People who have lost a leg below the knee need an artificial foot for everyday walking, also in rain, on the beach and in the shower. This is a passive dynamic prosthetic foot: unpowered, it softens heel strike, stores part of each step and returns it at toe-off. It should look like a bare foot. This order is for a right foot, size 26, worn in ordinary shoes and in thong sandals.

It hangs from the standard four-screw receiver on the shin tube, so it must carry the matching male pyramid. This is 16.8 mm over the flats at the top and 10 mm high, with flanks that narrow downward at 15°. It stands on a dome of 25 mm radius, centred 32 mm below the pyramid's top. M8 set screws, tightened to 15 N·m, bear 3 to 5 mm below that top.

The maker moulds plastics and machines small metal parts. Moulds must open in a straight line, without side slides, and assembly is by hand.

| Need | Target or limit |
|---|---|
| Yearly volume | 3,000 |
| User | 100 kg; a step peaks at 1,200 N |
| Length; width at the ball | 260 mm; at most 95 mm |
| Shoe's heel height | 10 mm |
| Heel's sole to pyramid's top | at most 105 mm |
| Mass | at most 800 g |
| ISO 10328, level P5: proof, heel and forefoot | 2,240 N |
| Ultimate: if it yields; if it snaps | 3,360 N; 4,480 N |
| Fatigue; twist | 2 million cycles at 1,330 N; 50 N·m |
| Heel give at 890 N, on 10° and 15° slopes | 7 to 12 mm |
| Forefoot give at 890 N, on a 20° slope | 18 to 35 mm |
| Sandal's toe post | 6 mm |
| Environment | outdoor, wet, −10 to 45 °C |

# The design

**What a step asks of the ankle**

I put the ball of the foot 116 mm ahead of the pyramid's axis. A step of 1,200 N there makes 1,200 × 0.116 = 139 N·m at the ankle, and the proof load makes 260 N·m. The heel's lever is 68 mm at most, so the forefoot sets the strength and the heel sets the comfort.

**Bend a spring, or turn a hinge**

A hinged ankle with a rubber bumper gives a soft heel. But on a 30 mm lever its pin and bumper see 139 / 0.03 = 4.6 kN in every step, with sand and salt water in the bearing. I choose a jointless foot, in which a leaf bends and foam is squeezed.

A carbon leaf 45 mm wide would need only about 7 mm of depth at 300 MPa. It is light, but it needs laminating, which this maker doesn't do. Acetal homopolymer can be moulded, springs well and takes up almost no water.

**An acetal leaf without thick walls**

At its root, 85 mm behind the ball, the leaf carries 102 N·m. A solid bar 43 mm wide would need √(6 × 102,000 / (43 × 45)) = 18 mm of depth at 45 MPa, my limit for two million cycles. A wall that thick cools slowly and is prone to voids. I use six 4 mm ribs on a 4 mm sole plate instead.

The leaf is 8.5 mm deep over the ball, 19 mm deep 45 mm further back along its curve, and 30 mm deep near the ankle. The stress therefore stays fairly even. At the 19 mm section the moment is 1,200 × 44 = 53 N·m and the second moment of area about 18,000 mm⁴. That gives about 24 MPa of tension in the plate and 32 MPa of compression in the ribs' crests.

The leaf's slots open upward and the ankle block's pockets open downward, so two mould halves form the keel without slides. Between them the sole plate sweeps up on a 45 mm radius into the block's front wall, which avoids a notch in the pulled face. The knee still runs higher than the leaf, at an estimated 38 MPa in a step, and the keel at the washer's rim sees about 45 MPa while the bolt is newly tightened. The tip is 52 mm wide and turned up, which spreads the load across the forefoot and leaves foam and skin at both sides.

**Clamping steel onto plastic that creeps**

A bolt put in from above would need its 16 mm head inside a pyramid 16.8 mm wide, which leaves 0.4 mm of wall. So an M10 bolt rises from the sole, and the adapter is its nut. At 40 N·m it pulls about 40 / (0.2 × 0.01) = 20 kN. A step pries with 1,200 × 87.5 / 28.5 = 3.7 kN about the front of the adapter's plate.

The washer covers at most 280 mm² of keel outside the bolt's pocket. All 20 kN on that would be 71 MPa, which is acetal's yield. A stainless bush round the bolt therefore takes most of the clamp. It is 41.8 mm long in a 42 mm block, so the bolt squeezes the keel by 0.2 mm before the bush stops it. With the block held to ±0.1 mm and the bush to ±0.03 mm, the difference is 0.07 to 0.33 mm at room temperature.

The bush is a 16 × 2.5 mm tube, about eleven times as stiff in bending as the bolt's thread core (2,500 against 220 mm⁴). It thus keeps most of each step's sideways drag off the bolt.

Two 5 mm dowels, 27 mm apart, stop the adapter from turning. At 50 N·m each carries 50 / 0.027 = 1.85 kN, or 37 MPa over 10 mm of keel. One sits in a hole and the other in a slot, so their spacing needs no close fit.

**A hollow pyramid under four screws**

The receiver's screws each press with about 15 / (0.2 × 0.008) = 9.4 kN. A blind thread would keep the pyramid solid there, but would leave only about 9 mm of full thread. I tap right through. That leaves 2.1 to 2.6 mm of wall behind the screws, so the bolt runs on to 2 mm below the top and backs the wall. Thread lock fills the play between them, and resin seals the last 2 mm.

The adapter is one piece of 17-4 PH stainless steel, turned and milled from bar in condition H1025, which yields at 1,000 MPa. It is less resistant to rust than 316, which would be too soft here.

**Soft at the heel, tough at the surface**

Solid rubber throughout would weigh too much. The foam fills about 516 cm³, which is 129 g at 0.25 g/cm³ but some 540 g in rubber. I use a 45 Shore A polyurethane foam, both round the keel and in a wedge at the heel, about 33 mm thick near the back. The wedge is poured on its own, so its foam can be adjusted without touching the rest.

A separate pull-on shell would be easier to replace, but water and sand would collect inside. I cast a polyurethane skin over the foams, 1.2 mm thick and 2 mm under the sole, which leaves the keel's top face bare. The toes are solid, and so is the 9 mm between leaf and floor at the ball, where a step presses hardest. The gap beside the big toe is 7 mm wide at its root, for the sandal's post.

**Letting a key in and keeping water out**

The skin lines the bolt's bore up to the washer. A soft TPU plug snaps into it, flush with the sole. It is a cup 16.6 mm wide inside, so the 16 mm bolt head can sink into it when the heel is squeezed. A notch in the sole lets a screwdriver lift it.

**Built from the inside out**

At 3,000 a year moulds pay, but automatic lines don't. Keel and plug are injection moulded; foams and skin are poured. Bolt, washer, dowels, thread lock and resin are bought. There are no cables or hoses.

Washer, bush and keel go on a core pin, and the inner foam is moulded round them. The wedge is glued underneath and the skin is cast over all but the keel's top. The adapter, with its dowels pressed in, goes on top. The bolt is locked and tightened from the sole with an 8 mm key, the resin is poured, and the plug goes in last. For service the plug comes out and the bolt's head can be reached; keel, foams and skin are replaced as one.

**The brief, line by line**

- Volume: suits these moulds; not costed.
- User and step: the keel's leaf and knee see at most 38 MPa against my 45; life to be tested.
- Length and width: met, about 260 and 86 mm.
- Heel height: met, 10 mm. Barefoot, the foot leans back about 3.5°.
- Build height: met, 91 mm.
- Mass: met by estimate. I allowed 625 g; the pieces add up to about 690 g.
- Receiver: fit met, since the pyramid and dome have the given sizes; strength under its screws to be tested, as below.
- Proof load: not met yet, since the pyramid may yield locally at its rim. I estimate 38 × 2,240 / 1,200 = 71 MPa at the keel's knee, which is acetal's yield, so the knee needs a margin. With the set screws 4 mm below its top, the pyramid sees about 820 MPa against 1,000, and at 5 mm about 940, which is too much for 420 steel at 860. At 3 mm, the rim of the bore would yield slightly even in a step if it were of 420, and I have no figure for it in the stronger steel. The bolt must therefore run on nearly to the top, to back the rim too. The 65 mm bolt ends 2 mm below the top and the next length, 70 mm, would stand 3 mm out of it, so the heights of washer, keel and adapter have to be worked out anew round a stock bolt. Steel and bolt have to be proved with the screws at 3 and at 5 mm.
- Ultimate load: to be tested. I expect the keel to fold at about 3,800 N. That passes if it yields, and misses 4,480 N if it snaps. If a sample snaps, the knee must become stronger by 4,480 N over the load that broke it, which at 3,800 N is 1.18 times, at some cost in forefoot give. The pyramid has yet to be worked out at these loads, together with its new bolt.
- Fatigue: missed by estimate. The bolt's first thread is the weak spot, at an estimated swing of up to 51 MPa against 51 allowed, and more at first if friction is low. That leaves this one bolt no margin, so the adapter's plate and the keel's top must reach further forward, to cut the prying. How far has to be worked out, also for a keel slack with cold. The knee sees 38 × 1,330 / 1,200 = 42 MPa against my 45, too close for an estimate, so it has to be strengthened for this too.
- Twist: 37 MPa at the dowels; to be tested.
- Heel give: not shown yet, as my estimate comes within 0.6 mm of the upper limit. With a wedge of 40 Shore A it would be about 10 mm at 10°, but about 13 mm at 15°, a miss. The 45 Shore A foam is about 1.2 times as stiff, for a slightly harder heel strike. About a quarter of the foam under the keel's heel belongs to the inner foot and is that hard in either case, so I expect 13 × (0.25 + 0.75 / 1.2) = 11.4 mm at 15° and 9 mm at 10°, and measuring must show whether 45 is enough.
- Forefoot give: about 21 mm by estimate, of which the changes to the keel may take no more than 21 − 18 = 3 mm; to be tested.
- Sandal: the root takes the post. The gap's mouth is 3.5 mm, so the toes must spread; to be tested.
- Environment: to be tested, at the plug's seal and where foam shows in the keel's top, behind the adapter, with no skin over it. At −10 °C the smallest squeeze on the keel can vanish, so the bush's length must be chosen anew; the adapter needs rinsing after salt water.

The model that follows doesn't have the longer plate and keel top yet, nor a stronger knee or a bolt that backs the rim. Next:

1. Work out how far the adapter's plate and the keel's top must reach, how strong the knee and how long the bush must be, and how a stock bolt can end just below the pyramid's top. Then recalculate and redraw adapter, bolt, bush and keel. No foot is released before that.
2. Pour and measure the heel, and adjust its foam if it gives too much. Release waits for this too.
3. Load samples with that heel to proof, ultimate, fatigue and twist, and do the other tests named above. This holds up release too, and settles the knee; a stronger one needs fresh samples.

design.py (build123d, millimetres) builds the pieces and their assembly, and ends with product, the parts list, where each made piece names the folder of its shop programs. Its other words: bodies: what moves as one, the first standing still; joins: how the copies of a body hold; rocks: how it rocks; order: each copy with the way it comes from, and how far; show: about six seconds of the product at work; part_of: the larger machine; in_place: wound, tied or threaded where it sits; limbs: a latch, tab or flap that bends as part of its piece; carries: the load of its use; yearly: how many are made in a year; spec: the ratings, loads, sizes and flows of such a product; tolerances: datums, sizes and fits that matter, by piece.

FILE: design.py
"""Passive right, size 26, with a stainless pyramid adapter.

In the foot's own frame the bolt's axis is z, the toes point to -x, the inner side is -y,
the top face is level and the ball of the foot is at z = 0.
"""

import bisect
import functools
import itertools
import math

from build123d import *


# ---- The foot's form
TOP = 80  # the flat top above the ball
TOP_ROUND = 1
HEEL_HEIGHT = 10  # of the shoe that the foot is shaped for
BALL_X, HEEL_SEAT_X = -116, -16  # the sole rises from the one to the other
TOE_SPRING = 7  # the sole's rise at the toe tips
SOLE_EDGE, SOLE_FULL = (11, 16), (2.7, 4.6)  # width and fullness of the sole's edge at forefoot and heel, where 2 is an ellipse
STANCE, STANCE_DROP = 3.5, 6.7  # without a shoe it leans back by this angle, and so sinks onto heel and ball
SEAM_W, SEAM_PROUD = 0.9, 0.3  # the bead that the mould's parting leaves

# Ribs of the skin, from the heel's back along the inner side to the toes, and back along the outer side.
# Each has spline handles: on the seam, four on the way up
RIBS = [
    ((70, 0, 25), (68, -1, 39), (64, 0, 50), (60, 0, 62), (57, 0, 72), (56, 0)),  # heel
    ((65, -21, 30), (64, -20, 41), (59, -18, 53), (54, -15, 63), (50, -14, 73), (49, -12)),
    ((47, -35, 34), (46, -33, 45), (40, -30, 55), (37, -27, 64), (33, -25, 73), (30, -25)),
    ((21, -35, 39), (18, -35, 47), (15, -33, 58), (12, -33, 66), (10, -34, 74), (7, -36)),
    ((-10, -31, 42), (-10, -31, 50), (-9, -32, 58), (-11, -32, 66), (-10, -34, 74), (-11, -36)),  # inner ankle
    ((-44, -32, 34), (-40, -31, 45), (-35, -29, 55), (-31, -29, 64), (-28, -29, 73), (-26, -29)),
    ((-80, -36, 17), (-75, -34, 33), (-66, -30, 45), (-55, -25, 59), (-45, -23, 70), (-39, -23)),
    ((-113, -42, 14), (-109, -40, 25), (-96, -33, 37), (-78, -26, 50), (-59, -20, 65), (-47, -18)),  # ball
    ((-148, -36, 14), (-146, -36, 24), (-128, -33, 31), (-99, -25, 41), (-68, -18, 60), (-51, -14)),
    ((-178, -39, 14), (-179, -36.5, 26), (-156, -32, 28), (-115, -23, 35), (-74, -14, 56), (-54, -9.5)),
    ((-196, -30, 14), (-195, -28.5, 35), (-166, -26, 31), (-121, -20, 32), (-77, -10, 54), (-55.5, -5.5)),  # big toe
    ((-200, -13, 14), (-198, -13, 34), (-167, -13.5, 31), (-124, -13, 29), (-79, -6, 53), (-56, -2)),
    ((-200, 0, 14), (-197, 0, 22.5), (-166, 0, 26), (-123, 0, 29), (-79, 0, 54), (-56, 1)),
    ((-198, 14, 14), (-195, 14, 23), (-163, 14, 25.5), (-121, 14, 28), (-78, 7, 54), (-55, 4.5)),
    ((-191, 28, 12), (-188, 28, 19), (-157, 29, 26.5), (-117, 28, 28), (-76, 14, 55), (-54, 7.5)),
    ((-176, 42, 10), (-172, 42, 13.5), (-143, 40.5, 23), (-107, 36, 29), (-72, 20, 55), (-52.5, 10.5)),  # little toe
    ((-130, 45.5, 12), (-128, 45.5, 21), (-115, 42, 27), (-92, 32, 31), (-63, 24, 54), (-49, 15)),
    ((-93, 46, 16), (-91, 43, 25), (-81, 39, 28), (-67, 30, 38), (-53, 23, 58), (-42, 21)),
    ((-54, 41, 20), (-52, 39, 31), (-46, 34, 40), (-39, 29, 52), (-33, 26, 66), (-28, 28)),
    ((-17, 36, 21), (-16, 35, 35), (-14, 33, 48), (-13, 32, 60), (-12, 33, 72), (-12, 35)),
    ((14, 34, 22), (13, 34, 36), (13, 33, 50), (12, 33, 62), (9, 36, 73), (8, 38)),  # outer ankle
    ((43, 31, 22), (39, 31, 38), (38, 29, 50), (35, 28, 61), (33, 27, 72), (31, 29)),
    ((64, 19, 22), (61, 19, 36), (56, 18, 49), (53, 17, 61), (50, 15, 73), (47, 14)),
]
SECTORS = [(0, 7, 21), (7, 10, 66), (10, 13, 84), (13, 17, 88), (17, 23, 18)]  # of the loft: from rib, to rib, steps
UPPER_STEPS, SOLE_STEPS, ARCH_STEPS = 72, 36, 18  # along each rib

# ---- Toes and sandal gap, carved from the ribs' plain form
TOE_RIBS, TOE_FADE = (7, 17), 4.2  # the first and the last rib that they reach, and over how many ribs the sole runs into them
TOES = [(-192.5, -22.5, 30, 17), (-192, 0.5, 15, 12), (-187, 14, 15, 12), (-177.5, 26, 14.5, 13), (-159.5, 36.5, 12, 18)]  # tip, middle, width, and length of the round end
GROOVE_END_X, GROOVE_SLANT = -124, 0.5  # the grooves between them die out on this line, which slants back to the outer side
GROOVE_L, GROOVE_SHARP = 65, 8  # the length over which they grow to their full depth, and how sharply two toes meet
GAP_Y, GAP_SHOULDER = -7.5, 8  # the sandal gap's middle, and the width over which the skin rolls into it
GAP_ROOT_X, GAP_ROOT_W, GAP_MOUTH_X, GAP_MOUTH_W = -145, 7, -180, 3.5  # it is widest at its round root
NAILS = [(-179, -22.5, 20, 17), (-184, 0.5, 9, 7.5), (-180, 14, 8.5, 7.5), (-170.5, 25.5, 8, 7), (-151.5, 36.5, 6.5, 5)]  # x, y, length, width
NAIL_DEPTH, NAIL_FOLD_W, NAIL_FOLD_DEPTH = 0.25, 0.6, 0.6  # each nail lies a little sunk, in a fine fold
NAIL_CORNER, NAIL_LOW_Z = 0.45, 12  # corner radius as a part of the width; no nail reaches lower than this

# ---- Inside the body: a tough skin over a light foam and a heel wedge
SKIN, SOLE_SKIN, TOE_SKIN = 1.2, 2, 3.5  # over the body, under the sole, and where it runs into the toes
INNER_SECTORS, INNER_STEPS = [(0, 6, 18), (6, 17, 44), (17, 23, 18)], 35
INNER_ROUND = 1.5  # the edge of the inner foot's top
NOSE_X, NOSE_LEAN = -140, 8  # the inner foot ends in a blunt nose, which leaves the toes solid
BORE_D = 20  # the bolt's way in from the sole
LINING_D, LINING_FLARE = 23, (8, 6)  # the skin lines that bore up to the washer, and widens into the sole: by so much, over this height
WEDGE_NOSE_X, WEDGE_Z, WEDGE_SLOPE = -26, 26, 18  # the wedge's top has this height at the bolt, and rises to the heel
PAD_BACK_X = -103  # from here to the toes the sole is solid skin, which cups the leaf's tip
# All three are two-part polyurethanes, poured and cured at 60 C: Shore A hardness, and density as moulded in g/cm3
WEDGE_MIX, INNER_MIX, SKIN_MIX = (45, 0.25), (45, 0.25), (55, 1.05)

# ---- Sole plug
PLUG_H, PLUG_WALL, PLUG_FLANGE_D, PLUG_PLAY = 10, 1.5, 23, 0.4
BEAD_Z, BEAD_LAND, BEAD_CATCH, BEAD_SQUEEZE = 6, 1, 0.4, 0.3  # the bead that seals: height over the sole, width of its crest, depth of its groove, and squeeze
BEAD_RAMPS = (25, 40)  # going in and coming out, in degrees from the axis
MOUTH_CHAMFER = 0.7  # leads the bead into the bore
NOTCH_W, NOTCH_L, NOTCH_DEPTH = 6, 4, 2.5  # lets a nail or a screwdriver under the flange

# ---- Keel: its top face
KEEL_W, KEEL_FRONT_X, KEEL_BACK_X = 42, -28.5, 38.5
VENT_X, VENT_D = 27, 13  # the foam rises through this hole

# ---- Keel: a tapered leaf spring under an ankle block
# Both are cored to even walls, as ribs side by side: on a sole plate in the leaf, and under the top face in the block
WALL, ROOF, CROSS_WALL, RIB_COUNT, DRAFT = 4, 3, 2, 6, 0.6
CELL_R, FLOOR_R, EDGE_R = 1.5, 1, 1.5  # in the corners of the pockets, at their floors, and along the keel's lower edge
LEAF_Z, LEAF_R, LEAF_SLOPE = 9, 140, 29  # the leaf's underside is lowest over the ball, and curves up by this radius to this angle
TIP_X, TIP_R, TIP_W, TIP_CORNER = -132, 35, 52, 8  # its broad, upturned tip
LEAF_DEPTHS = [(-20, 3.5), (0, 8.5), (20, 14), (45, 19), (70, 24), (95, 30)]  # along the leaf from the ball, and its depth there, which gives an even stress
SLOT_FRONT_X, SLOT_BACK_X = -128, -28.8  # the slots between its ribs
# At the knee the sole plate sweeps up between the ribs into the block's front wall, and so hands them its pull with no notch
SWEEP_Z, SWEEP_R = 63, 45  # its underside: where that stands upright, and its radius
BEND_X, BEND_R, BEND_ANGLE, FLOOR_TO_Z = -43, 15, 25, 66  # its upper side, the slots' floor: the bend with which it follows, and how high it ends
BUSH_Z, KNEE_R, LEDGE_X, LEDGE_SLOPE = 38, 50, 20, 24  # the block's underside is level round the bush, and from this x rises over the heel

# ---- Bush: a length of hard-drawn 16 x 2.5 tube round the bolt, in a pocket of the keel
BUSH_D, BUSH_WALL, BUSH_PLAY, POCKET_L = 16, 2.5, 0.2, 16.5
BUSH_SHORT = 0.2  # the bolt squeezes the keel by this, until the bush stops it
BLOCK_BAND, BUSH_BAND = 0.1, 0.03  # plus or minus, on the block's height and on the bush's length, so that every foot has some of that squeeze

# ---- Dowel pins, ISO 8734 5 m6 x 16, which keep the adapter from turning
PIN_D, PIN_L, PIN_CHAMFER = 5, 16, 0.5
PIN_X, PIN_IN_PLATE, PIN_GRIP_PLATE = 13.5, 6, 0.02  # their holes in the adapter are tight by this
PIN_DRILL_D, PIN_DRILL_DEPTH = 4.8, 6.6  # ahead of the reamer
PIN_PLAY, PIN_HOLE_DEPTH = 0.05, 10.5  # they slip into a hole and a slot of the keel
PIN_SLOT_L, PIN_END_PLAY = 14.5, 0.4  # the slot runs on forward, and so cores out the middle of the block

# ---- Adapter: the male pyramid of the modular prosthetic system, for a four-screw receiver
ADAPTER_H = 21
PLATE_D, PLATE_EDGE, PLATE_T = 57, 2.8, 4  # thickness at the rim, and at the dome's foot
PLATE_W, PLATE_END_W = 35, 28
DOME_R, DOME_D, RING_Z = 25, 40, 11  # the sphere that the receiver tilts on, its foot, and its flat top
NECK_D, NECK_R, CROWN_D = 15.6, 3, 19
PYRAMID_W, FLANK_R, FLANK_STEP = 16.8, 2.5, 0.4  # over the flats at the top; the cove under each flank, and its height over the dome
FLANK = 15  # the lean of the four flanks, on which the receiver's set screws bear
EDGE_BREAK = 0.3

# ---- Bolt, ISO 4762 M10 x 65, and heavy washer, DIN 6340
# The bolt runs on up through the pyramid, and so backs its walls where the receiver's set screws bear
BOLT_D, BOLT_L, BOLT_HEAD_D, BOLT_HEAD_H, BOLT_KEY = 10, 65, 16, 10, 8
WASHER_D, WASHER_BORE, WASHER_T = 28, 10.5, 4

# ---- Use
USER_N = 981  # a user of 100 kg, standing; a step peaks at 1200 N
PROOF_N = 2240  # on heel and on forefoot: ISO 10328, level P5, whose ultimate load is twice this
PAD_ROOT_X, WEDGE_ROOT_X, LEAF_ROOT_X, TOE_ROOT_X = 16, -16, -36, -144  # where heel pad, wedge, leaf and toes begin to give
PAD_Z, LEAF_ROOT_Z, TOE_ROOT_Z = 21, 51, 16  # the heel pad's top, and the middle of the leaf's root and of the toes'
HEEL_GIVE = 9  # at the heel's back, under 890 N on a slope of 10 degrees
LEAF_GIVE = 6.5  # at the leaf's tip, under a step of 1200 N on the ball
TOE_BEND, ROLL = 20, 12  # degrees, in a step

HEAD_Z = BUSH_Z - WASHER_T  # where the bolt's head bears
BUSH_L = TOP - BUSH_Z - BUSH_SHORT
FILLING_H = TOP + ADAPTER_H - HEAD_Z - BOLT_L
TOE_X, HEEL_X = TOES[0][0], RIBS[0][0][0]
RIB_END_X = KEEL_BACK_X - KEEL_W / 2  # where the keel's back begins to round
RIB_PITCH = (KEEL_W - WALL) / (RIB_COUNT - 1)  # in the block
CURVE_RUN = LEAF_R * math.radians(LEAF_SLOPE)
LEAN = math.tan(math.radians(DRAFT))
UPRIGHT = (Align.CENTER, Align.CENTER, Align.MIN)


def ease(t):
    """Rises smoothly from 0 to 1."""
    t = min(max(t, 0), 1)
    return t * t * (3 - 2 * t)


def ramp(t):
    """Nothing well below 0, t well above it, and smooth between."""
    return math.log1p(math.exp(t))


def greatest(values, power):
    """The greatest of some values, with a round corner where two are near; with a negative power, the least."""
    return sum(max(value, 1e-9) ** power for value in values) ** (1 / power)


def first_where(test, low, high):
    """The place between low and high from which a test holds."""
    while high - low > 1e-6:
        middle = (low + high) / 2
        low, high = (low, middle) if test(middle) else (middle, high)
    return low


def on_bow(start, corner, end, t):
    """The point at t on a bow that rounds a corner."""
    return start * (1 - t) ** 2 + corner * (2 * t * (1 - t)) + end * t**2


def spline_point(handles, t, closed=False):
    """The point at t on a cubic spline; t counts its spans."""
    n = len(handles)
    span = int(t) if closed else min(int(t), n - 4)
    knots = [k if closed else min(max(k, 0), n - 3) for k in range(span - 2, span + 4)]
    points = [tuple(handles[(span + k - closed) % n]) for k in range(4)]
    for level in range(3):
        parts = [(t - knots[k + level]) / (knots[k + 3] - knots[k + level]) for k in range(3 - level)]
        points = [[p + (q - p) * part for p, q in zip(a, b)] for a, b, part in zip(points, points[1:], parts)]
    return Vector(*points[0])


def sole_height(x):
    """Toe spring, ball, arch and heel."""
    if x < BALL_X:
        return TOE_SPRING * ((x - BALL_X) / (TOE_X - BALL_X)) ** 2
    return HEEL_HEIGHT * ease((x - BALL_X) / (HEEL_SEAT_X - BALL_X))


@functools.cache
def rib_at(u):
    """The handles of the rib at u, which counts RIBS round the foot. It leaves the seam upright."""
    seam, *middle, rim = [spline_point([(*rib[k], TOP - TOP_ROUND)[:3] for rib in RIBS], u % len(RIBS), closed=True) for k in range(6)]
    return [seam, Vector(seam.X, seam.Y, (seam.Z + middle[0].Z) / 2), *middle, rim]


@functools.cache
def outward(u, handle=0):
    """The level direction out of the foot, at the seam or another handle of a rib."""
    along = rib_at(u + 0.2)[handle] - rib_at(u - 0.2)[handle]
    return Vector(-along.Y, along.X).normalized()


def rim_line(u, rim, below, radius):
    """Points round the radius from a flat top down to the rim, where the side comes up from below."""
    corner = rim + (rim - below) * (radius / (rim - below).Z)
    flat = corner - outward(u, -1) * (1.5 * radius)
    return [on_bow(flat, corner, rim, k / 4) for k in range(5)]


def toe_fall(x, y):
    """How far the skin has rolled off the nearest toe: 0 on its crest, 1 at the seam. A toe is round across, and at its end."""
    grown = max(GROOVE_END_X + GROOVE_SLANT * y - x, 0) / GROOVE_L
    between_toes = min(max(y, TOES[0][1]), TOES[-1][1])
    return greatest([(2 * (between_toes - middle) / width) ** 2 * 1.2 * grown**2 / (grown + 0.2) + max(1 - (x - tip) / end, 0) ** 3
                     for tip, middle, width, end in TOES], -GROOVE_SHARP)


def gap_fall(x, y):
    """How far the skin has rolled into the sandal gap."""
    centre_x = GAP_ROOT_X - GAP_ROOT_W / 2
    width = GAP_ROOT_W + (GAP_MOUTH_W - GAP_ROOT_W) * 2 * ramp((centre_x - x) / 2) / (centre_x - GAP_MOUTH_X)
    return max(1 - (math.hypot(1.5 * ramp((x - centre_x) / 1.5), y - GAP_Y) - width / 2) / GAP_SHOULDER, 0) ** 3


def edge_fall(u, p, under=0):
    """How far the sole has rolled up to the seam of the rib at u; on the surface, or so far under it."""
    seam = rib_at(u)[0]
    wide = SOLE_EDGE[0] + (SOLE_EDGE[1] - SOLE_EDGE[0]) * ease((seam.X - HEEL_SEAT_X) / 70)
    full = SOLE_FULL[0] + (SOLE_FULL[1] - SOLE_FULL[0]) * ease((seam.X - GAP_ROOT_X) / 70)
    return max(1 - ((seam - p).dot(outward(u)) - under) / wide, 0) ** full


def fullness(u, p):
    """1 where the foot has its plain form, 0 at the seam, and less outside it."""
    return 1 - edge_fall(u, p) - greatest([toe_fall(p.X, p.Y), gap_fall(p.X, p.Y)], 2)


def on_rib(u, t):
    """The point at t on the rib at u. The ribs beside the sandal gap turn into it, and so end on its walls."""
    p = spline_point(rib_at(u), t)
    off = p.Y - GAP_Y
    pull = ramp((GAP_ROOT_X + 1.5 * GAP_SHOULDER - p.X) / 5) * math.exp(-((off / (1.5 * GAP_SHOULDER)) ** 4))
    return p - (0, off * pull / greatest([abs(off), pull, GAP_SHOULDER / 2], 4), 0)


@functools.cache
def rib_start(u):
    """The t at which the rib at u meets the seam, which runs round each toe and into the gap."""
    return first_where(lambda t: fullness(u, on_rib(u, t)) > 0, 0, 3) if TOE_RIBS[0] < u < TOE_RIBS[1] else 0


@functools.cache
def toe_runs():
    """Ribs round the toes, and the run of the seam up to each, counted longer where it turns."""
    first, last = TOE_RIBS
    ribs = [first + k / 200 for k in range(200 * (last - first) + 1)]
    steps = [Vector(b.X - a.X, b.Y - a.Y) for a, b in itertools.pairwise(on_rib(u, rib_start(u)) for u in ribs)]
    turns = [math.radians(a.get_angle(b)) for a, b in zip(steps, [*steps[1:], steps[-1]])]
    return ribs, [0, *itertools.accumulate(step.length + abs(step.Y) + 2.5 * turn for step, turn in zip(steps, turns))]


def spaced(w):
    """The rib that the loft takes at w. Round the toes they are spaced along the seam."""
    first, last = TOE_RIBS
    if not first < w < last:
        return w
    ribs, runs = toe_runs()
    run = runs[-1] * (w - first) / (last - first)
    k = bisect.bisect(runs, run) - 1
    return ribs[k] + (ribs[k + 1] - ribs[k]) * (run - runs[k]) / (runs[k + 1] - runs[k])


def along_rib(u, part, end):
    """The t at this part of the way from the seam to t = end. It lingers where the skin rises upright from the seam."""
    near, far = (0.12 * math.hypot(rib_start(u), t) + 0.88 * greatest([rib_start(u), t], 10) for t in (part * end, end))
    return near - (far - end) * part**8


@functools.cache
def upper_skin(w):
    """Points from the rim down to the seam, closest where they roll over into it."""
    u, line = spaced(w), []
    for k in range(UPPER_STEPS, -1, -1):
        t = along_rib(u, k / UPPER_STEPS, 4)
        v = w + (u - w) * ease((4 - t) / 1.4)  # up the instep the ribs are evenly spaced again
        p, seam_z = on_rib(v, t), rib_at(v)[0].Z
        carved = math.sqrt(max(fullness(v, p), 0) / (1 - edge_fall(v, p))) if k and TOE_RIBS[0] < w < TOE_RIBS[1] else k > 0
        line.append(Vector(p.X, p.Y, seam_z + (p.Z - seam_z) * carved + SEAM_W / 2 * ease(1 - 6 * k / UPPER_STEPS)))
    return line


def on_to_bore(u, edge):
    """From below, the points round the sole's edge at the rib at u, and more from there to the bore."""
    edge, seam = [Vector(p.X, p.Y) for p in edge], rib_at(u)[0]
    mouth = Vector(seam.X / 3, seam.Y).normalized() * (BORE_D / 2 + 2)
    ahead = edge[-1] + (edge[-1] - edge[-2]) * (ARCH_STEPS / 3)
    return edge + [on_bow(edge[-1], ahead, mouth, k / ARCH_STEPS) for k in range(1, ARCH_STEPS + 1)]


@functools.cache
def sole_skin(w):
    """Points from the seam down to the bore. Under the toes they follow the ribs, and elsewhere they run straight in."""
    u = spaced(w)
    toes = ease((u - TOE_RIBS[0]) / TOE_FADE) * ease((TOE_RIBS[1] - u) / TOE_FADE)
    end, inward = math.sqrt(2.75**2 * toes + rib_start(u) ** 2 * (1 - toes)), -outward(u) * SOLE_EDGE[0] * (1 - toes)
    start, *plan = on_to_bore(w, [on_rib(u, along_rib(u, k / SOLE_STEPS, end)) + inward * (k / SOLE_STEPS) ** 2 for k in range(SOLE_STEPS + 1)])
    top = rib_at(u)[0].Z - SEAM_W / 2
    return [start + (0, 0, top), *(p + (0, 0, top + (sole_height(p.X) - top) * math.sqrt(max(fullness(u, p), 0))) for p in plan)]


def seam_bead(w):
    """Points over the bead between upper and sole. Round the toes it is trimmed flush."""
    above, below = upper_skin(w)[-1], sole_skin(w)[0]
    return [above, (above + below) / 2 + outward(spaced(w)) * SEAM_PROUD * ease((above.X - BALL_X) / 30 + 0.3), below]


def skin_at(x):
    """The skin's thickness. It grows over the ball, where the grooves begin."""
    return SKIN + (TOE_SKIN - SKIN) * ease((PAD_BACK_X - x) / (PAD_BACK_X - NOSE_X))


def under_skin(u, t):
    """The point that lies the skin's thickness under the rib at u."""
    p = spline_point(rib_at(u), t)
    along = spline_point(rib_at(u + 0.2), t) - spline_point(rib_at(u - 0.2), t)
    up = spline_point(rib_at(u), t + 0.01) - p
    return p - (up.cross(along).normalized() if t else outward(u)) * skin_at(p.X)


@functools.cache
def upper_inside(u):
    """Points under the skin, from the inner foot's rim down to the seam."""
    rim_z = TOP - SKIN - INNER_ROUND
    end = first_where(lambda t: under_skin(u, t).Z > rim_z, 3, 4)
    rim, *line = (under_skin(u, end * k / INNER_STEPS) for k in range(INNER_STEPS, -1, -1))
    return [Vector(rim.X, rim.Y, rim_z), *line]


@functools.cache
def sole_inside(u):
    """Points under the skin, from the seam down to the bore."""
    seam, skin = under_skin(u, 0), skin_at(rib_at(u)[0].X)
    plan = on_to_bore(u, [seam - outward(u) * SOLE_EDGE[0] * (k / SOLE_STEPS) ** 2 for k in range(SOLE_STEPS + 1)])
    return [seam, *(p + (0, 0, seam.Z + (sole_height(p.X) + SOLE_SKIN - seam.Z) * math.sqrt(1 - edge_fall(u, p, skin))) for p in plan[1:])]


def lofted(bands, sectors):
    """The solid inside bands that run round the foot, from the top down. A band gives its line of points at each rib."""
    faces, rings = [], []
    for band in bands:
        arcs = []
        for first, last, steps in sectors:
            lines = [band(first + (last - first) * k / steps) for k in range(steps + 1)]
            arcs.append([Edge.make_spline(list(row), parameters=list(range(steps + 1))) for row in zip(*lines)])
        rings.append([Wire(ring) for ring in zip(*arcs)])
        faces += Shell.make_loft(rings[-1]).faces()
    return Solid(Shell([*faces, Face(rings[0][0]), Face(rings[-1][-1])]))


@functools.cache
def foot_form():
    """The whole foot as one solid: rim, upper, seam and sole, then the nails and their folds."""
    plain = lofted([lambda u: rim_line(u, *upper_skin(u)[:2], TOP_ROUND), upper_skin, seam_bead, sole_skin], SECTORS)
    with BuildPart() as form:
        add(plain)
        for depth, fold in ((NAIL_DEPTH, 0), (NAIL_FOLD_DEPTH, NAIL_FOLD_W)):
            with BuildPart(mode=Mode.SUBTRACT):
                with BuildSketch(Plane.XY.offset(NAIL_LOW_Z)):
                    for x, y, length, width in NAILS:
                        with Locations((x, y)):
                            RectangleRounded(length + fold, width + fold, NAIL_CORNER * width + fold / 2)
                            if fold:
                                RectangleRounded(length - fold, width - fold, NAIL_CORNER * width - fold / 2, mode=Mode.SUBTRACT)
                extrude(amount=TOP / 2)
                add(Pos(Z=-depth) * plain, mode=Mode.SUBTRACT)
    return form.part


def on_leaf(run, rise=0):
    """The (x, z) on the leaf's underside so far behind the ball (or before it, on the tip), or so far above it."""
    radius = LEAF_R if run > 0 else TIP_R
    turn = min(run / radius, math.radians(LEAF_SLOPE))
    point = Vector(run - turn * radius, rise - radius).rotate(Axis.Z, math.degrees(turn))
    return BALL_X + point.X, LEAF_Z + radius + point.Y


def on_slope(x, rise=0):
    """The (x, z) on the straight part of the leaf's underside, or so far above it."""
    from_x, from_z = on_leaf(CURVE_RUN, rise)
    return x, from_z + (x - from_x) * math.tan(math.radians(LEAF_SLOPE))


def on_ledge(x):
    """The (x, z) on the slope of the block's underside, behind the bush."""
    return x, BUSH_Z + (x - LEDGE_X) * math.tan(math.radians(LEDGE_SLOPE))


def on_wedge(x):
    """The (x, z) on the heel wedge's top."""
    return x, WEDGE_Z + x * math.tan(math.radians(WEDGE_SLOPE))


def leaf_line(rise=0):
    """From the side, the leaf's underside from beyond its tip to the end of its curve, or a line so far above it."""
    with BuildLine() as line:
        RadiusArc(on_leaf(LEAF_DEPTHS[0][0], rise), on_leaf(0, rise), rise - TIP_R)
        RadiusArc(on_leaf(0, rise), on_leaf(CURVE_RUN, rise), rise - LEAF_R)
    return line.line


def underside():
    """From the side, the keel's underside: tip, leaf, knee, the washer's seat and the ledge."""
    knee_x = (BUSH_Z - on_slope(0)[1]) / math.tan(math.radians(LEAF_SLOPE))
    with BuildLine() as line:
        add(leaf_line())
        FilletPolyline(on_leaf(CURVE_RUN), (knee_x, BUSH_Z), on_ledge(LEDGE_X), on_ledge(KEEL_W), radius=(KNEE_R, KNEE_R / 2))
    return line.wire()


@functools.cache
def under_keel():
    """All that lies under the keel, up to the middle of its sole plate."""
    line = Pos(Y=WALL / 2) * underside()
    front, *_, back = line.vertices().sort_by(Axis.X)
    with BuildPart() as room:
        with BuildSketch(Plane.XZ):
            with BuildLine():
                add(line)
                Polyline(front, (2 * TOE_X, front.Y), (2 * TOE_X, -TOP), (TOP, -TOP), (TOP, back.Y), back)
            make_face()
        extrude(amount=TOP, both=True)
    return room.part


def keel_width(x):
    """At the top face's level. The leaf widens from the block to its tip."""
    return KEEL_W + (TIP_W - KEEL_W) * max(KEEL_FRONT_X - x, 0) / (KEEL_FRONT_X - TIP_X)


def keel_plan():
    """The keel's outline from above."""
    with BuildSketch() as plan:
        with BuildLine():
            sides = Polyline((TIP_X, 0), *((x, keel_width(x) / 2) for x in (TIP_X, KEEL_FRONT_X, RIB_END_X)))
            RadiusArc(sides @ 1, (KEEL_BACK_X, 0), KEEL_W / 2)
            mirror(about=Plane.XZ)
        make_face()
        fillet(plan.vertices().group_by(Axis.X)[0], TIP_CORNER)
        fillet(plan.vertices().filter_by_position(Axis.X, KEEL_FRONT_X - 1, KEEL_FRONT_X + 1), TIP_R)
    return plan.sketch


def lower_edges(shape):
    """The edges round the faces that look down."""
    faces = shape.faces().filter_by(lambda face: face.normal_at().Z < -0.1)
    return faces.edges().filter_by(lambda edge: sum(edge in face.edges() for face in faces) == 1)


@functools.cache
def keel_form():
    """The keel's outer shape. Its edges are rounded, so that they don't cut the foam."""
    with BuildPart() as form:
        with BuildSketch(Plane.XY.offset(TOP)):
            add(keel_plan())
        extrude(amount=-TOP, taper=-DRAFT)
        with BuildSketch(Plane.XZ):
            with BuildLine():
                add(underside())
                back = Spline(*(on_leaf(run, depth) for run, depth in LEAF_DEPTHS), (KEEL_FRONT_X, TOP))
                Polyline(back @ 1, (KEEL_W, TOP), on_ledge(KEEL_W))
                Line(on_leaf(LEAF_DEPTHS[0][0]), back @ 0)
            make_face()
        extrude(amount=TIP_W, both=True, mode=Mode.INTERSECT)
        fillet(lower_edges(form), EDGE_R)
        back_face = form.faces().sort_by_distance((back @ 0.5).rotate(Axis.X, 90))[0]
        fillet(back_face.edges().sort_by(Axis.Z)[:-1], FLOOR_R)
    return form.part


def slot_sides(k, x, floor_z):
    """The two points (x, y) at the top face's level between which slot k lies, so that the ribs have the full wall at its floor."""
    growth = (TOP - floor_z) * LEAN
    width = keel_width(x) + 2 * growth
    pitch = (width - WALL) / (RIB_COUNT - 1)
    return [(x, k * pitch - width / 2 + y) for y in (WALL - growth, pitch + growth)]


@functools.cache
def leaf_slots():
    """The slots between the leaf's ribs, open upward."""
    start, end = on_leaf(LEAF_DEPTHS[0][0], WALL), (SLOT_BACK_X + 1, FLOOR_TO_Z)
    with BuildPart() as slots:
        with BuildSketch(Plane.XY.offset(TOP)) as plan:
            for k in range(RIB_COUNT - 1):
                Polygon(*slot_sides(k, *on_slope(SLOT_BACK_X, WALL / 2)), *slot_sides(k, SLOT_FRONT_X, LEAF_Z + WALL)[::-1], align=None)
            fillet(plan.vertices(), CELL_R + (TOP - BUSH_Z) * LEAN)
        extrude(amount=LEAF_Z - TOP, taper=DRAFT)
        with BuildSketch(Plane.XZ):
            with BuildLine():
                add(leaf_line(WALL))
                slope = Line(on_leaf(CURVE_RUN, WALL), on_slope(BEND_X, WALL))
                bend = JernArc(slope @ 1, slope % 1, BEND_R, BEND_ANGLE)
                TangentArc(bend @ 1, end, tangent=bend % 1)
                Polyline(end, (end[0], TOP), (start[0], TOP), start)
            make_face()
        extrude(amount=TIP_W, both=True, mode=Mode.INTERSECT)
        fillet(lower_edges(slots), FLOOR_R)
    return slots.part


@functools.cache
def block_cells():
    """The pockets in the ankle block, open downward: slots between its ribs, which run out in the knee and of which the middle ones stop under the dowels, and one pocket under the vent."""
    with BuildPart() as cells:
        with BuildSketch(Plane.XY.offset(TOP - ROOF)) as plan:
            with Locations((KEEL_BACK_X - WALL, 0)):
                SlotOverall(KEEL_BACK_X - TIP_X, KEEL_W - 2 * WALL, align=(Align.MAX, Align.CENTER))
            split(bisect_by=Plane.YZ.offset(SLOT_BACK_X - SWEEP_R))
            with Locations((RIB_END_X, 0)):
                Rectangle(CROSS_WALL, KEEL_W, align=(Align.MIN, Align.CENTER), mode=Mode.SUBTRACT)
                with GridLocations(0, RIB_PITCH, 1, RIB_COUNT - 2):
                    Rectangle(2 * TOP, WALL, align=(Align.MAX, Align.CENTER), mode=Mode.SUBTRACT)
            Rectangle(POCKET_L + 2 * CROSS_WALL, 3 * RIB_PITCH, mode=Mode.SUBTRACT)
            fillet(plan.vertices(), CELL_R)
        extrude(amount=2 * BUSH_Z / 3 - TOP, taper=-DRAFT)
        with BuildSketch(Plane.XZ):
            with BuildLine():
                wall = Line(*((SLOT_BACK_X + CROSS_WALL - (TOP - ROOF - z) * LEAN, z) for z in (TOP, SWEEP_Z)))
                run_out = JernArc(wall @ 1, wall % 1, SWEEP_R, -75)
                Polyline(run_out @ 1, (TIP_X, 0), (TIP_X, TOP), wall @ 0)
            make_face()
        extrude(amount=TIP_W, both=True, mode=Mode.SUBTRACT)
        with Locations((RIB_END_X + CROSS_WALL / 2, 0, TOP - PIN_HOLE_DEPTH - CROSS_WALL)):
            Box(TOP, RIB_PITCH, TOP, align=(Align.MAX, Align.CENTER, Align.MIN), mode=Mode.SUBTRACT)
        roofs = cells.faces().filter_by(lambda face: face.normal_at().Z > 0.5)
        fronts = cells.faces().filter_by(lambda face: face.normal_at().X < -0.5 and face.center().X < SLOT_BACK_X + CROSS_WALL)
        fillet(roofs.edges() + fronts.edges().filter_by(lambda edge: abs((edge % 0.5).Y) < 0.5), FLOOR_R)
    return cells.part


@functools.cache
def vent():
    """The hole behind the adapter."""
    with BuildPart() as hole:
        with BuildSketch(Plane.XY.offset(TOP)):
            with Locations((VENT_X, 0)):
                Circle(VENT_D / 2)
        extrude(amount=-ROOF - FLOOR_R, taper=DRAFT)
    return hole.part


@functools.cache
def pin_holes():
    """A hole and a slot for the adapter's dowels."""
    with BuildPart() as holes:
        with BuildSketch(Plane.XY.offset(TOP - PIN_HOLE_DEPTH)):
            with Locations((PIN_X, 0)):
                Circle((PIN_D + PIN_PLAY) / 2)
            with Locations((PIN_D / 2 + PIN_END_PLAY - PIN_X, 0)):
                SlotOverall(PIN_SLOT_L, PIN_D + PIN_PLAY, align=(Align.MAX, Align.CENTER))
        extrude(amount=PIN_HOLE_DEPTH, taper=-DRAFT)
        fillet(holes.edges().group_by(Axis.Z)[0], FLOOR_R)
    return holes.part


@functools.cache
def bush_pocket():
    """A walled pocket in the block's middle, which the washer shuts. A hole through its roof centres the bush."""
    with BuildPart() as pocket:
        with BuildSketch(Plane.XY.offset(TOP - ROOF)):
            RectangleRounded(POCKET_L, 3 * RIB_PITCH - WALL, CELL_R)
        extrude(amount=BUSH_Z - TOP + ROOF, taper=-DRAFT)
        fillet(pocket.edges().group_by(Axis.Z)[-1], FLOOR_R)
        with BuildSketch(Plane.XY.offset(TOP)):
            Circle((BUSH_D + BUSH_PLAY) / 2)
        extrude(amount=-ROOF - FLOOR_R, taper=-DRAFT)
    return pocket.part


@functools.cache
def make_keel():
    """The spring: an ankle block, and a tapered leaf that reaches to the ball."""
    with BuildPart() as keel:
        add(keel_form())
        for room in (leaf_slots(), block_cells(), vent(), pin_holes(), bush_pocket()):
            add(room, mode=Mode.SUBTRACT)
    return keel.part


def make_bush():
    """It takes the bolt's clamp force from washer to adapter, so that the keel can't creep from under it, and its thick wall keeps a step from bending the bolt."""
    with BuildPart() as bush:
        Cylinder(BUSH_D / 2, BUSH_L, align=UPRIGHT)
        Hole(BUSH_D / 2 - BUSH_WALL)
        chamfer(bush.edges().filter_by(GeomType.CIRCLE).group_by(SortBy.RADIUS)[-1], EDGE_BREAK)
    return bush.part


def bore_r(height):
    """The radius of the bolt's way in, so far above the heel's sole."""
    return BORE_D / 2 - height * LEAN


@functools.cache
def counterbore():
    """The bolt's way in from the sole, up to the washer."""
    with BuildPart() as room:
        with BuildSketch(Plane.XY.offset(HEEL_HEIGHT)):
            Circle(bore_r(0))
        extrude(amount=HEAD_Z - HEEL_HEIGHT, taper=DRAFT)
    return room.part


@functools.cache
def lining_room():
    """The hole through wedge and inner foot, up to the washer. The skin lines it."""
    (wider, high), floor_z = LINING_FLARE, HEEL_HEIGHT + SOLE_SKIN / 2
    r = LINING_D / 2 + (HEAD_Z - floor_z - high) * LEAN
    with BuildPart() as room:
        with BuildSketch(Plane.XZ):
            Polygon((0, floor_z), (r + wider, floor_z), (r, floor_z + high), (LINING_D / 2, HEAD_Z), (0, HEAD_Z), align=None)
        revolve(axis=Axis.Z)
    return room.part


@functools.cache
def pad_room():
    """All that lies under the leaf's tip, where a step presses hardest."""
    with BuildPart() as room:
        add(under_keel())
        split(bisect_by=Plane((PAD_BACK_X, 0, LEAF_Z), z_dir=(-2, 0, -1)))
    return room.part


@functools.cache
def heel_room():
    """All that lies under the wedge's top, behind its nose."""
    with BuildPart() as room:
        with BuildSketch(Plane.XZ):
            Polygon((WEDGE_NOSE_X - 2, 0), (2 * TOP, 0), on_wedge(2 * TOP), on_wedge(WEDGE_NOSE_X), align=None)
        extrude(amount=TOP, both=True)
    return room.part


@functools.cache
def inner_form():
    """All that the skin encloses. Under the ball the skin rises to the leaf, over the foot's whole width."""
    with BuildPart() as form:
        add(lofted([lambda u: rim_line(u, *upper_inside(u)[:2], INNER_ROUND), upper_inside, sole_inside], INNER_SECTORS))
        split(bisect_by=Plane((NOSE_X, 0, LEAF_Z), z_dir=Vector(1, 0).rotate(Axis.Y, NOSE_LEAN)))
        add(pad_room(), mode=Mode.SUBTRACT)
    return form.part


@functools.cache
def make_heel_wedge():
    """The soft foam that takes the heel strike."""
    with BuildPart() as wedge:
        add(inner_form())
        add(heel_room(), mode=Mode.INTERSECT)
        add(lining_room(), mode=Mode.SUBTRACT)
    return wedge.part


def bead_points(crest, root):
    """Points (r, z) round the plug's bead or its groove, from the sole upward: a catch, the crest and a long ramp."""
    ramp_h, catch_h = ((crest - root) / math.tan(math.radians(angle)) for angle in BEAD_RAMPS)
    low, high = BEAD_Z - BEAD_LAND / 2, BEAD_Z + BEAD_LAND / 2
    return [(root, low - catch_h), (crest, low), (crest, high), (root, high + ramp_h)]


@functools.cache
def plug_seat():
    """The recess for the plug's flange with its pry notch, the bore's lead-in, and the groove for the bead."""
    recess_r, mouth_r, inside_r = (PLUG_FLANGE_D + PLUG_PLAY) / 2, bore_r(PLUG_WALL) + MOUTH_CHAMFER, bore_r(BEAD_Z) - 0.2
    lead_in = (inside_r, PLUG_WALL + (mouth_r - inside_r) / math.tan(math.radians(BEAD_RAMPS[0])))
    groove = bead_points(bore_r(BEAD_Z) + BEAD_CATCH, inside_r)
    with BuildPart() as seat:
        with BuildSketch(Plane.XZ.shift_origin((0, 0, HEEL_HEIGHT))):
            Polygon((0, -PLUG_WALL), (recess_r, -PLUG_WALL), (recess_r, PLUG_WALL), (mouth_r, PLUG_WALL), lead_in, *groove, (0, groove[-1][1]), align=None)
        revolve(axis=Axis.Z)
        with BuildSketch(Plane.XY.offset(HEEL_HEIGHT)):
            with Locations((-recess_r, 0)):
                RectangleRounded(2 * NOTCH_L, NOTCH_W, NOTCH_W / 4)
        extrude(amount=NOTCH_DEPTH, both=True)
    return seat.part


@functools.cache
def washer_room():
    with BuildPart() as room:
        with Locations((0, 0, HEAD_Z)):
            Cylinder(WASHER_D / 2, WASHER_T, align=UPRIGHT)
    return room.part


@functools.cache
def make_inner_foot():
    """The springy foam round the keel and its washer. It fills the keel's slots and pockets, and rises through the vent to the top face."""
    with BuildPart() as foot:
        add(inner_form())
        add([heel_room(), keel_form()], mode=Mode.SUBTRACT)
        with BuildPart():
            add([leaf_slots(), block_cells(), vent()])
            add(keel_form(), mode=Mode.INTERSECT)
        add([washer_room(), lining_room()], mode=Mode.SUBTRACT)
    return foot.part


@functools.cache
def make_foot_skin():
    """The closed skin with its five toes. It lines the bolt's bore up to the washer, and reaches up to the leaf's tip."""
    with BuildPart() as skin:
        add(foot_form())
        add(inner_form(), mode=Mode.SUBTRACT)
        add(keel_form(), mode=Mode.SUBTRACT)
        add(lining_room())
        add([counterbore(), plug_seat()], mode=Mode.SUBTRACT)
    return skin.part


def adapter_profile():
    """Points (r, z) of the turned shape: rim, dome's foot, dome's top, cove's foot, cove's end and crown."""
    centre_z = PLATE_T - math.sqrt(DOME_R**2 - (DOME_D / 2) ** 2)
    cove = Vector(NECK_D / 2 + NECK_R, RING_Z + NECK_R)
    crown = Vector(CROWN_D / 2, ADAPTER_H)
    touch = cove + (crown - cove).normalized().rotate(Axis.Z, math.degrees(math.acos(NECK_R / (crown - cove).length))) * NECK_R
    ring_r = math.sqrt(DOME_R**2 - (RING_Z - centre_z) ** 2)
    return [(PLATE_D / 2, PLATE_EDGE), (DOME_D / 2, PLATE_T), (ring_r, RING_Z), (cove.X, RING_Z), (touch.X, touch.Y), (crown.X, crown.Y)]


def plate_corners():
    """The corners (x, y) of the plate's side: where it leaves the dome, and where it meets the round end."""
    return [(math.sqrt(d**2 - w**2) / 2, w / 2) for d, w in ((DOME_D, PLATE_W), (PLATE_D, PLATE_END_W))]

def make_pyramid_adapter():
    """Plate, dome, neck and pyramid in one piece. It is the bolt's nut."""
    rim, dome_foot, dome_top, cove_foot, cove_end, crown = adapter_profile()
    (side_x, side_y), (end_x, end_y) = plate_corners()
    with BuildPart() as adapter:
        with BuildSketch(Plane.XZ):
            with BuildLine():
                Polyline(cove_end, crown, (BOLT_D / 2, ADAPTER_H), (BOLT_D / 2, 0), (PLATE_D / 2, 0), rim, dome_foot)
                RadiusArc(dome_foot, dome_top, -DOME_R)
                Line(dome_top, cove_foot)
                RadiusArc(cove_foot, cove_end, NECK_R)
            make_face()
        revolve(axis=Axis.Z)
        with BuildSketch():
            with BuildLine():
                beyond = (2 * end_x - side_x, 2 * end_y - side_y)
                Polyline((0, side_y), (side_x, side_y), beyond, (beyond[0], 0))
                mirror(about=Plane.XZ)
                mirror(about=Plane.YZ)
            make_face()
        extrude(amount=ADAPTER_H, mode=Mode.INTERSECT)
        with BuildSketch(Plane.XZ) as notch:
            floor, lean = RING_Z + FLANK_STEP, math.tan(math.radians(FLANK))
            Polygon((PYRAMID_W / 2 - (ADAPTER_H - floor) * lean, floor), (CROWN_D, floor), (CROWN_D, ADAPTER_H + 1), (PYRAMID_W / 2 + lean, ADAPTER_H + 1), align=None)
            fillet(notch.vertices().sort_by(Axis.X)[0], FLANK_R)
        flank = extrude(amount=CROWN_D / 2, both=True, mode=Mode.PRIVATE)
        with PolarLocations(0, 4):
            add(flank, mode=Mode.SUBTRACT)
        with Locations(Plane.XY.rotated((180, 0, 0))):
            with GridLocations(2 * PIN_X, 0, 2, 1):
                CounterSinkHole((PIN_D - PIN_GRIP_PLATE) / 2, PIN_D / 2 + EDGE_BREAK, PIN_IN_PLATE, 90)
                Hole(PIN_DRILL_D / 2, PIN_DRILL_DEPTH)
            CounterSinkHole(BOLT_D / 2, BOLT_D / 2 + EDGE_BREAK, 1, 90)
    return adapter.part


def make_bore_filling():
    """Resin that seals the thread over the bolt's end."""
    with BuildPart() as filling:
        Cylinder(BOLT_D / 2, FILLING_H, align=UPRIGHT)
    return filling.part


def make_sole_plug():
    """A cup that shuts the bolt's bore. Its flange stops it flush with the sole, and its bead snaps into the bore's groove and seals there."""
    outer, lean = (BORE_D - PLUG_PLAY) / 2, PLUG_H * LEAN
    inner, flange = outer - PLUG_WALL, PLUG_FLANGE_D / 2
    with BuildPart() as plug:
        with BuildSketch(Plane.XZ) as section:
            Polygon((0, 0), (flange, 0), (flange, PLUG_WALL), (outer, PLUG_WALL), (outer - lean, PLUG_H), (inner + lean, PLUG_H),
                    (inner, PLUG_WALL), (0, PLUG_WALL), align=None)
            chamfer(section.vertices().sort_by_distance((outer, PLUG_H))[0], PLUG_WALL / 3)
            fillet(section.vertices().sort_by_distance((inner, PLUG_WALL))[0], PLUG_WALL / 2)
            Polygon(*bead_points(bore_r(BEAD_Z) + BEAD_CATCH + BEAD_SQUEEZE, outer - lean), align=None)
        revolve(axis=Axis.Z)
    return plug.part


def make_foot_bolt():
    with BuildPart() as bolt:
        Cylinder(BOLT_HEAD_D / 2, BOLT_HEAD_H, align=UPRIGHT)
        Cylinder(BOLT_D / 2, BOLT_L, align=(Align.CENTER, Align.CENTER, Align.MAX))
        chamfer(bolt.edges().sort_by(Axis.Z)[0], 0.6)
        chamfer(bolt.edges().sort_by(Axis.Z)[-1], 1)
        with BuildSketch(Plane.XY.offset(BOLT_HEAD_H)):
            RegularPolygon(BOLT_KEY / 2, 6, major_radius=False)
        extrude(amount=-0.55 * BOLT_HEAD_H, mode=Mode.SUBTRACT)
    return bolt.part


def make_washer():
    with BuildPart() as washer:
        Cylinder(WASHER_D / 2, WASHER_T, align=UPRIGHT)
        Hole(WASHER_BORE / 2)
    return washer.part


def make_dowel_pin():
    with BuildPart() as pin:
        Cylinder(PIN_D / 2, PIN_L, align=UPRIGHT)
        chamfer(pin.edges().filter_by(GeomType.CIRCLE), PIN_CHAMFER)
    return pin.part


stance = Pos(Z=-STANCE_DROP) * Rot(Y=STANCE)

if __name__ == "__main__":
    from_below = Rot(X=180)
    pin = make_dowel_pin()
    assembly = Compound(children=[
        stance * make_keel(),  # Keel-1
        stance * Pos(Z=BUSH_Z) * make_bush(),  # Bush-1
        stance * Pos(Z=HEAD_Z) * make_washer(),  # Washer-1
        stance * make_inner_foot(),  # Inner foot-1
        stance * make_heel_wedge(),  # Heel wedge-1
        stance * make_foot_skin(),  # Foot skin-1
        stance * Pos(Z=TOP) * make_pyramid_adapter(),  # Pyramid adapter-1
        *[stance * Pos(x, 0, TOP + PIN_IN_PLATE - PIN_L) * pin for x in (-PIN_X, PIN_X)],  # Dowel pin
        stance * Pos(Z=HEAD_Z) * from_below * make_foot_bolt(),  # Foot bolt, thread lock-1
        stance * Pos(Z=HEAD_Z + BOLT_L) * make_bore_filling(),  # Bore filling-1
        stance * Pos(Z=HEEL_HEIGHT) * make_sole_plug(),  # Sole plug-1
    ])


def standing(x, y, z):
    """A point of the foot's own frame, as the foot stands."""
    return list((stance * Pos(x, y, z)).position)


def limb(name, of, x_from, x_to, z_to, root, bend):
    """A part of a piece that bends upward about a line across the foot through root, (x, z)."""
    way = 1 if x_to <= root[0] else -1
    return {"name": name, "of": of, "box": [[x_from, -TOP, -1], [x_to, TOP, z_to]], "at": [root[0], 0, root[1]], "axis": [0, way, 0], "range": [0, bend]}


UP = [math.sin(math.radians(STANCE)), 0, math.cos(math.radians(STANCE))]
DOWN = [-c for c in UP]
ROCKER_R = (BALL_X - TOE_X) ** 2 / (2 * TOE_SPRING)
PAD_BEND, WEDGE_BEND = (round(math.degrees(HEEL_GIVE / (HEEL_X - SOLE_EDGE[1] / 2 - x))) for x in (PAD_ROOT_X, WEDGE_ROOT_X))
LEAF_BEND = round(math.degrees(LEAF_GIVE / (LEAF_ROOT_X - TIP_X)))
SKIN_COLOUR = "#e8c49c plastic"

product = {
    "name": "Passive",
    "yearly": 3000,
    "part_of": "prosthetic leg",
    "pieces": {
        # Homopolymer, E 3100 MPa, which yields at 71 MPa in tension and takes up almost no water.
        # A step pulls on the sole plate and the knee, and presses on the ribs' crests.
        "Keel": {"folder": "keel", "material": "acetal (POM)", "finish": "black plastic"},
        "Bush": {"folder": "bush", "material": "stainless steel 316", "finish": "stainless steel"},
        # Wedge and inner foot are the microcellular polyurethanes WEDGE_MIX and INNER_MIX, and weigh 24 and 105 g.
        "Heel wedge": {"folder": "heel_wedge", "material": "foam", "finish": "#e6dcc8 plastic"},
        "Inner foot": {"folder": "inner_foot", "material": "foam", "finish": SKIN_COLOUR},
        # The skin is SKIN_MIX, a solid, cast polyurethane rubber, which keeps water out of the foam. It weighs 180 g.
        "Foot skin": {"folder": "foot_skin", "material": "rubber", "finish": SKIN_COLOUR},
        # Machined from bar in condition H1025, which yields at 1000 MPa
        "Pyramid adapter": {"folder": "pyramid_adapter", "material": "stainless steel 17-4 PH", "finish": "stainless steel"},
        "Sole plug": {"folder": "sole_plug", "material": "TPU", "finish": SKIN_COLOUR},
        "Dowel pin": {"bought": "hardened dowel pin 5 m6 x 16, stainless, ISO 8734", "material": "stainless steel 420", "finish": "stainless steel", "grams": 2.4},
        # Class A4-80, set with thread lock and tightened to 40 N m: 20 kN, against the 4 kN with which a step pries.
        # About a third of that squeezes the keel, and the bush takes the rest.
        # The lock, a high-strength grade for stainless, wets bolt and bore up to the tip, and so fills the thread's play inside the pyramid.
        "Foot bolt, thread lock": {"bought": f"ISO4762 M{BOLT_D}x{BOLT_L}", "material": "stainless steel 316", "finish": "stainless steel"},
        "Washer": {"bought": "heavy washer DIN 6340 M10, 28 x 10.5 x 4, A4", "material": "stainless steel 316", "finish": "stainless steel", "grams": 17},
        # Bought as a liquid; it takes its shape in the bore, on the bolt's end
        "Bore filling": {"bought": "sealing resin, two-part epoxy", "material": "resin", "finish": "#9aa860 plastic", "grams": 0.2},
    },
    "bodies": {"foot": ["Keel-1"]},
    "joins": [
        ["Inner foot-1", "Keel-1", "overmould"],  # it wraps the keel, and is keyed in its slots and its vent
        ["Inner foot-1", "Washer-1", "overmould"],
        ["Heel wedge-1", "Inner foot-1", "glue"],
        ["Foot skin-1", "Inner foot-1", "overmould"],
        ["Foot skin-1", "Heel wedge-1", "overmould"],
        ["Foot skin-1", "Keel-1", "overmould"],
        ["Dowel pin-1", "Pyramid adapter-1", "press"],
        ["Dowel pin-2", "Pyramid adapter-1", "press"],
        ["Bore filling-1", "Pyramid adapter-1", "glue"],
        ["Sole plug-1", "Foot skin-1", "snap"],
    ],
    "order": [
        {"put": ["Washer-1"]},
        {"put": ["Bush-1"], "from": UP, "travel": 20},
        {"put": ["Keel-1"], "from": UP, "travel": 80},
        {"put": ["Inner foot-1"], "from": UP, "travel": 90},
        {"put": ["Heel wedge-1"], "from": DOWN, "travel": 60},
        {"put": ["Foot skin-1"], "from": DOWN, "travel": 220},
        {"group": "adapter", "steps": [{"put": ["Pyramid adapter-1"]}, {"put": ["Dowel pin-1", "Dowel pin-2"], "from": DOWN, "travel": 15}]},
        {"put": ["@adapter"], "from": UP, "travel": 30},
        {"put": ["Foot bolt, thread lock-1"], "from": DOWN, "travel": 110},
        {"put": ["Bore filling-1"], "in_place": "poured"},
        {"put": ["Sole plug-1"], "from": DOWN, "travel": 30},
    ],
    # The foot is passive: it has no hinge, drive, cable or board. Heel, keel and toes give under the user's weight and spring back.
    "limbs": [
        limb("heel pad", "Foot skin-1", PAD_ROOT_X, HEEL_X, PAD_Z, (PAD_ROOT_X, HEEL_HEIGHT), PAD_BEND),
        limb("heel cushion", "Heel wedge-1", WEDGE_ROOT_X, HEEL_X, TOP, (WEDGE_ROOT_X, (HEEL_HEIGHT + SOLE_SKIN + on_wedge(WEDGE_ROOT_X)[1]) / 2), WEDGE_BEND),
        limb("keel spring", "Keel-1", TOE_X, LEAF_ROOT_X, TOP, (LEAF_ROOT_X, LEAF_ROOT_Z), LEAF_BEND),
        limb("toe break", "Foot skin-1", TOE_X - 1, TOE_ROOT_X, TOP, (TOE_ROOT_X, TOE_ROOT_Z), TOE_BEND),
    ],
    # Only the forefoot is a rocker, and only the user's leg rolls the foot over it; alone it stands still on heel and ball
    "rocks": {"axis": [0, 1, 0], "centre": standing(BALL_X, 0, ROCKER_R), "range": [-ROLL, 0]},
    "show": [
        {"move": {"heel pad": PAD_BEND, "heel cushion": WEDGE_BEND}, "seconds": 1},  # heel strike
        {"move": {"heel pad": 0, "heel cushion": 0, "rock": -STANCE}, "seconds": 1},  # foot flat
        {"move": {"rock": -ROLL, "keel spring": LEAF_BEND}, "seconds": 1.5},  # roll-over
        {"move": {"toe break": TOE_BEND}, "seconds": 1},  # toe-off
        {"move": {"rock": 0, "keel spring": 0, "toe break": 0}, "seconds": 1.5},
    ],
    # The mould's steel is tuned to the block's height, and each keel is gauged there a day after moulding
    "tolerances": {
        "Keel": {"datums": [[0, 1.5 * RIB_PITCH, TOP], [PIN_X + (PIN_D + PIN_PLAY) / 2, 0, TOP - PIN_HOLE_DEPTH / 2]],
                 "features": [{"at": [0, 1.5 * RIB_PITCH, BUSH_Z], "place": BLOCK_BAND}]},
        "Bush": {"datums": [[(BUSH_D - BUSH_WALL) / 2, 0, BUSH_L]], "features": [{"at": [(BUSH_D - BUSH_WALL) / 2, 0, 0], "place": BUSH_BAND}]},
    },
    "carries": [{"on": ["Pyramid adapter-1"], "newtons": USER_N}],
    "spec": {
        "size": [260, None, None],
        "grams": 625,
        "use": "outdoor, wet",
        "celsius": [-10, 45],
        "loads": [{"on": "Keel-1", "newtons": PROOF_N, "way": UP, "at": standing(x, 0, z)} for x, z in (on_leaf(0), on_ledge(VENT_X))],  # on the ball, and on the heel
    },
}
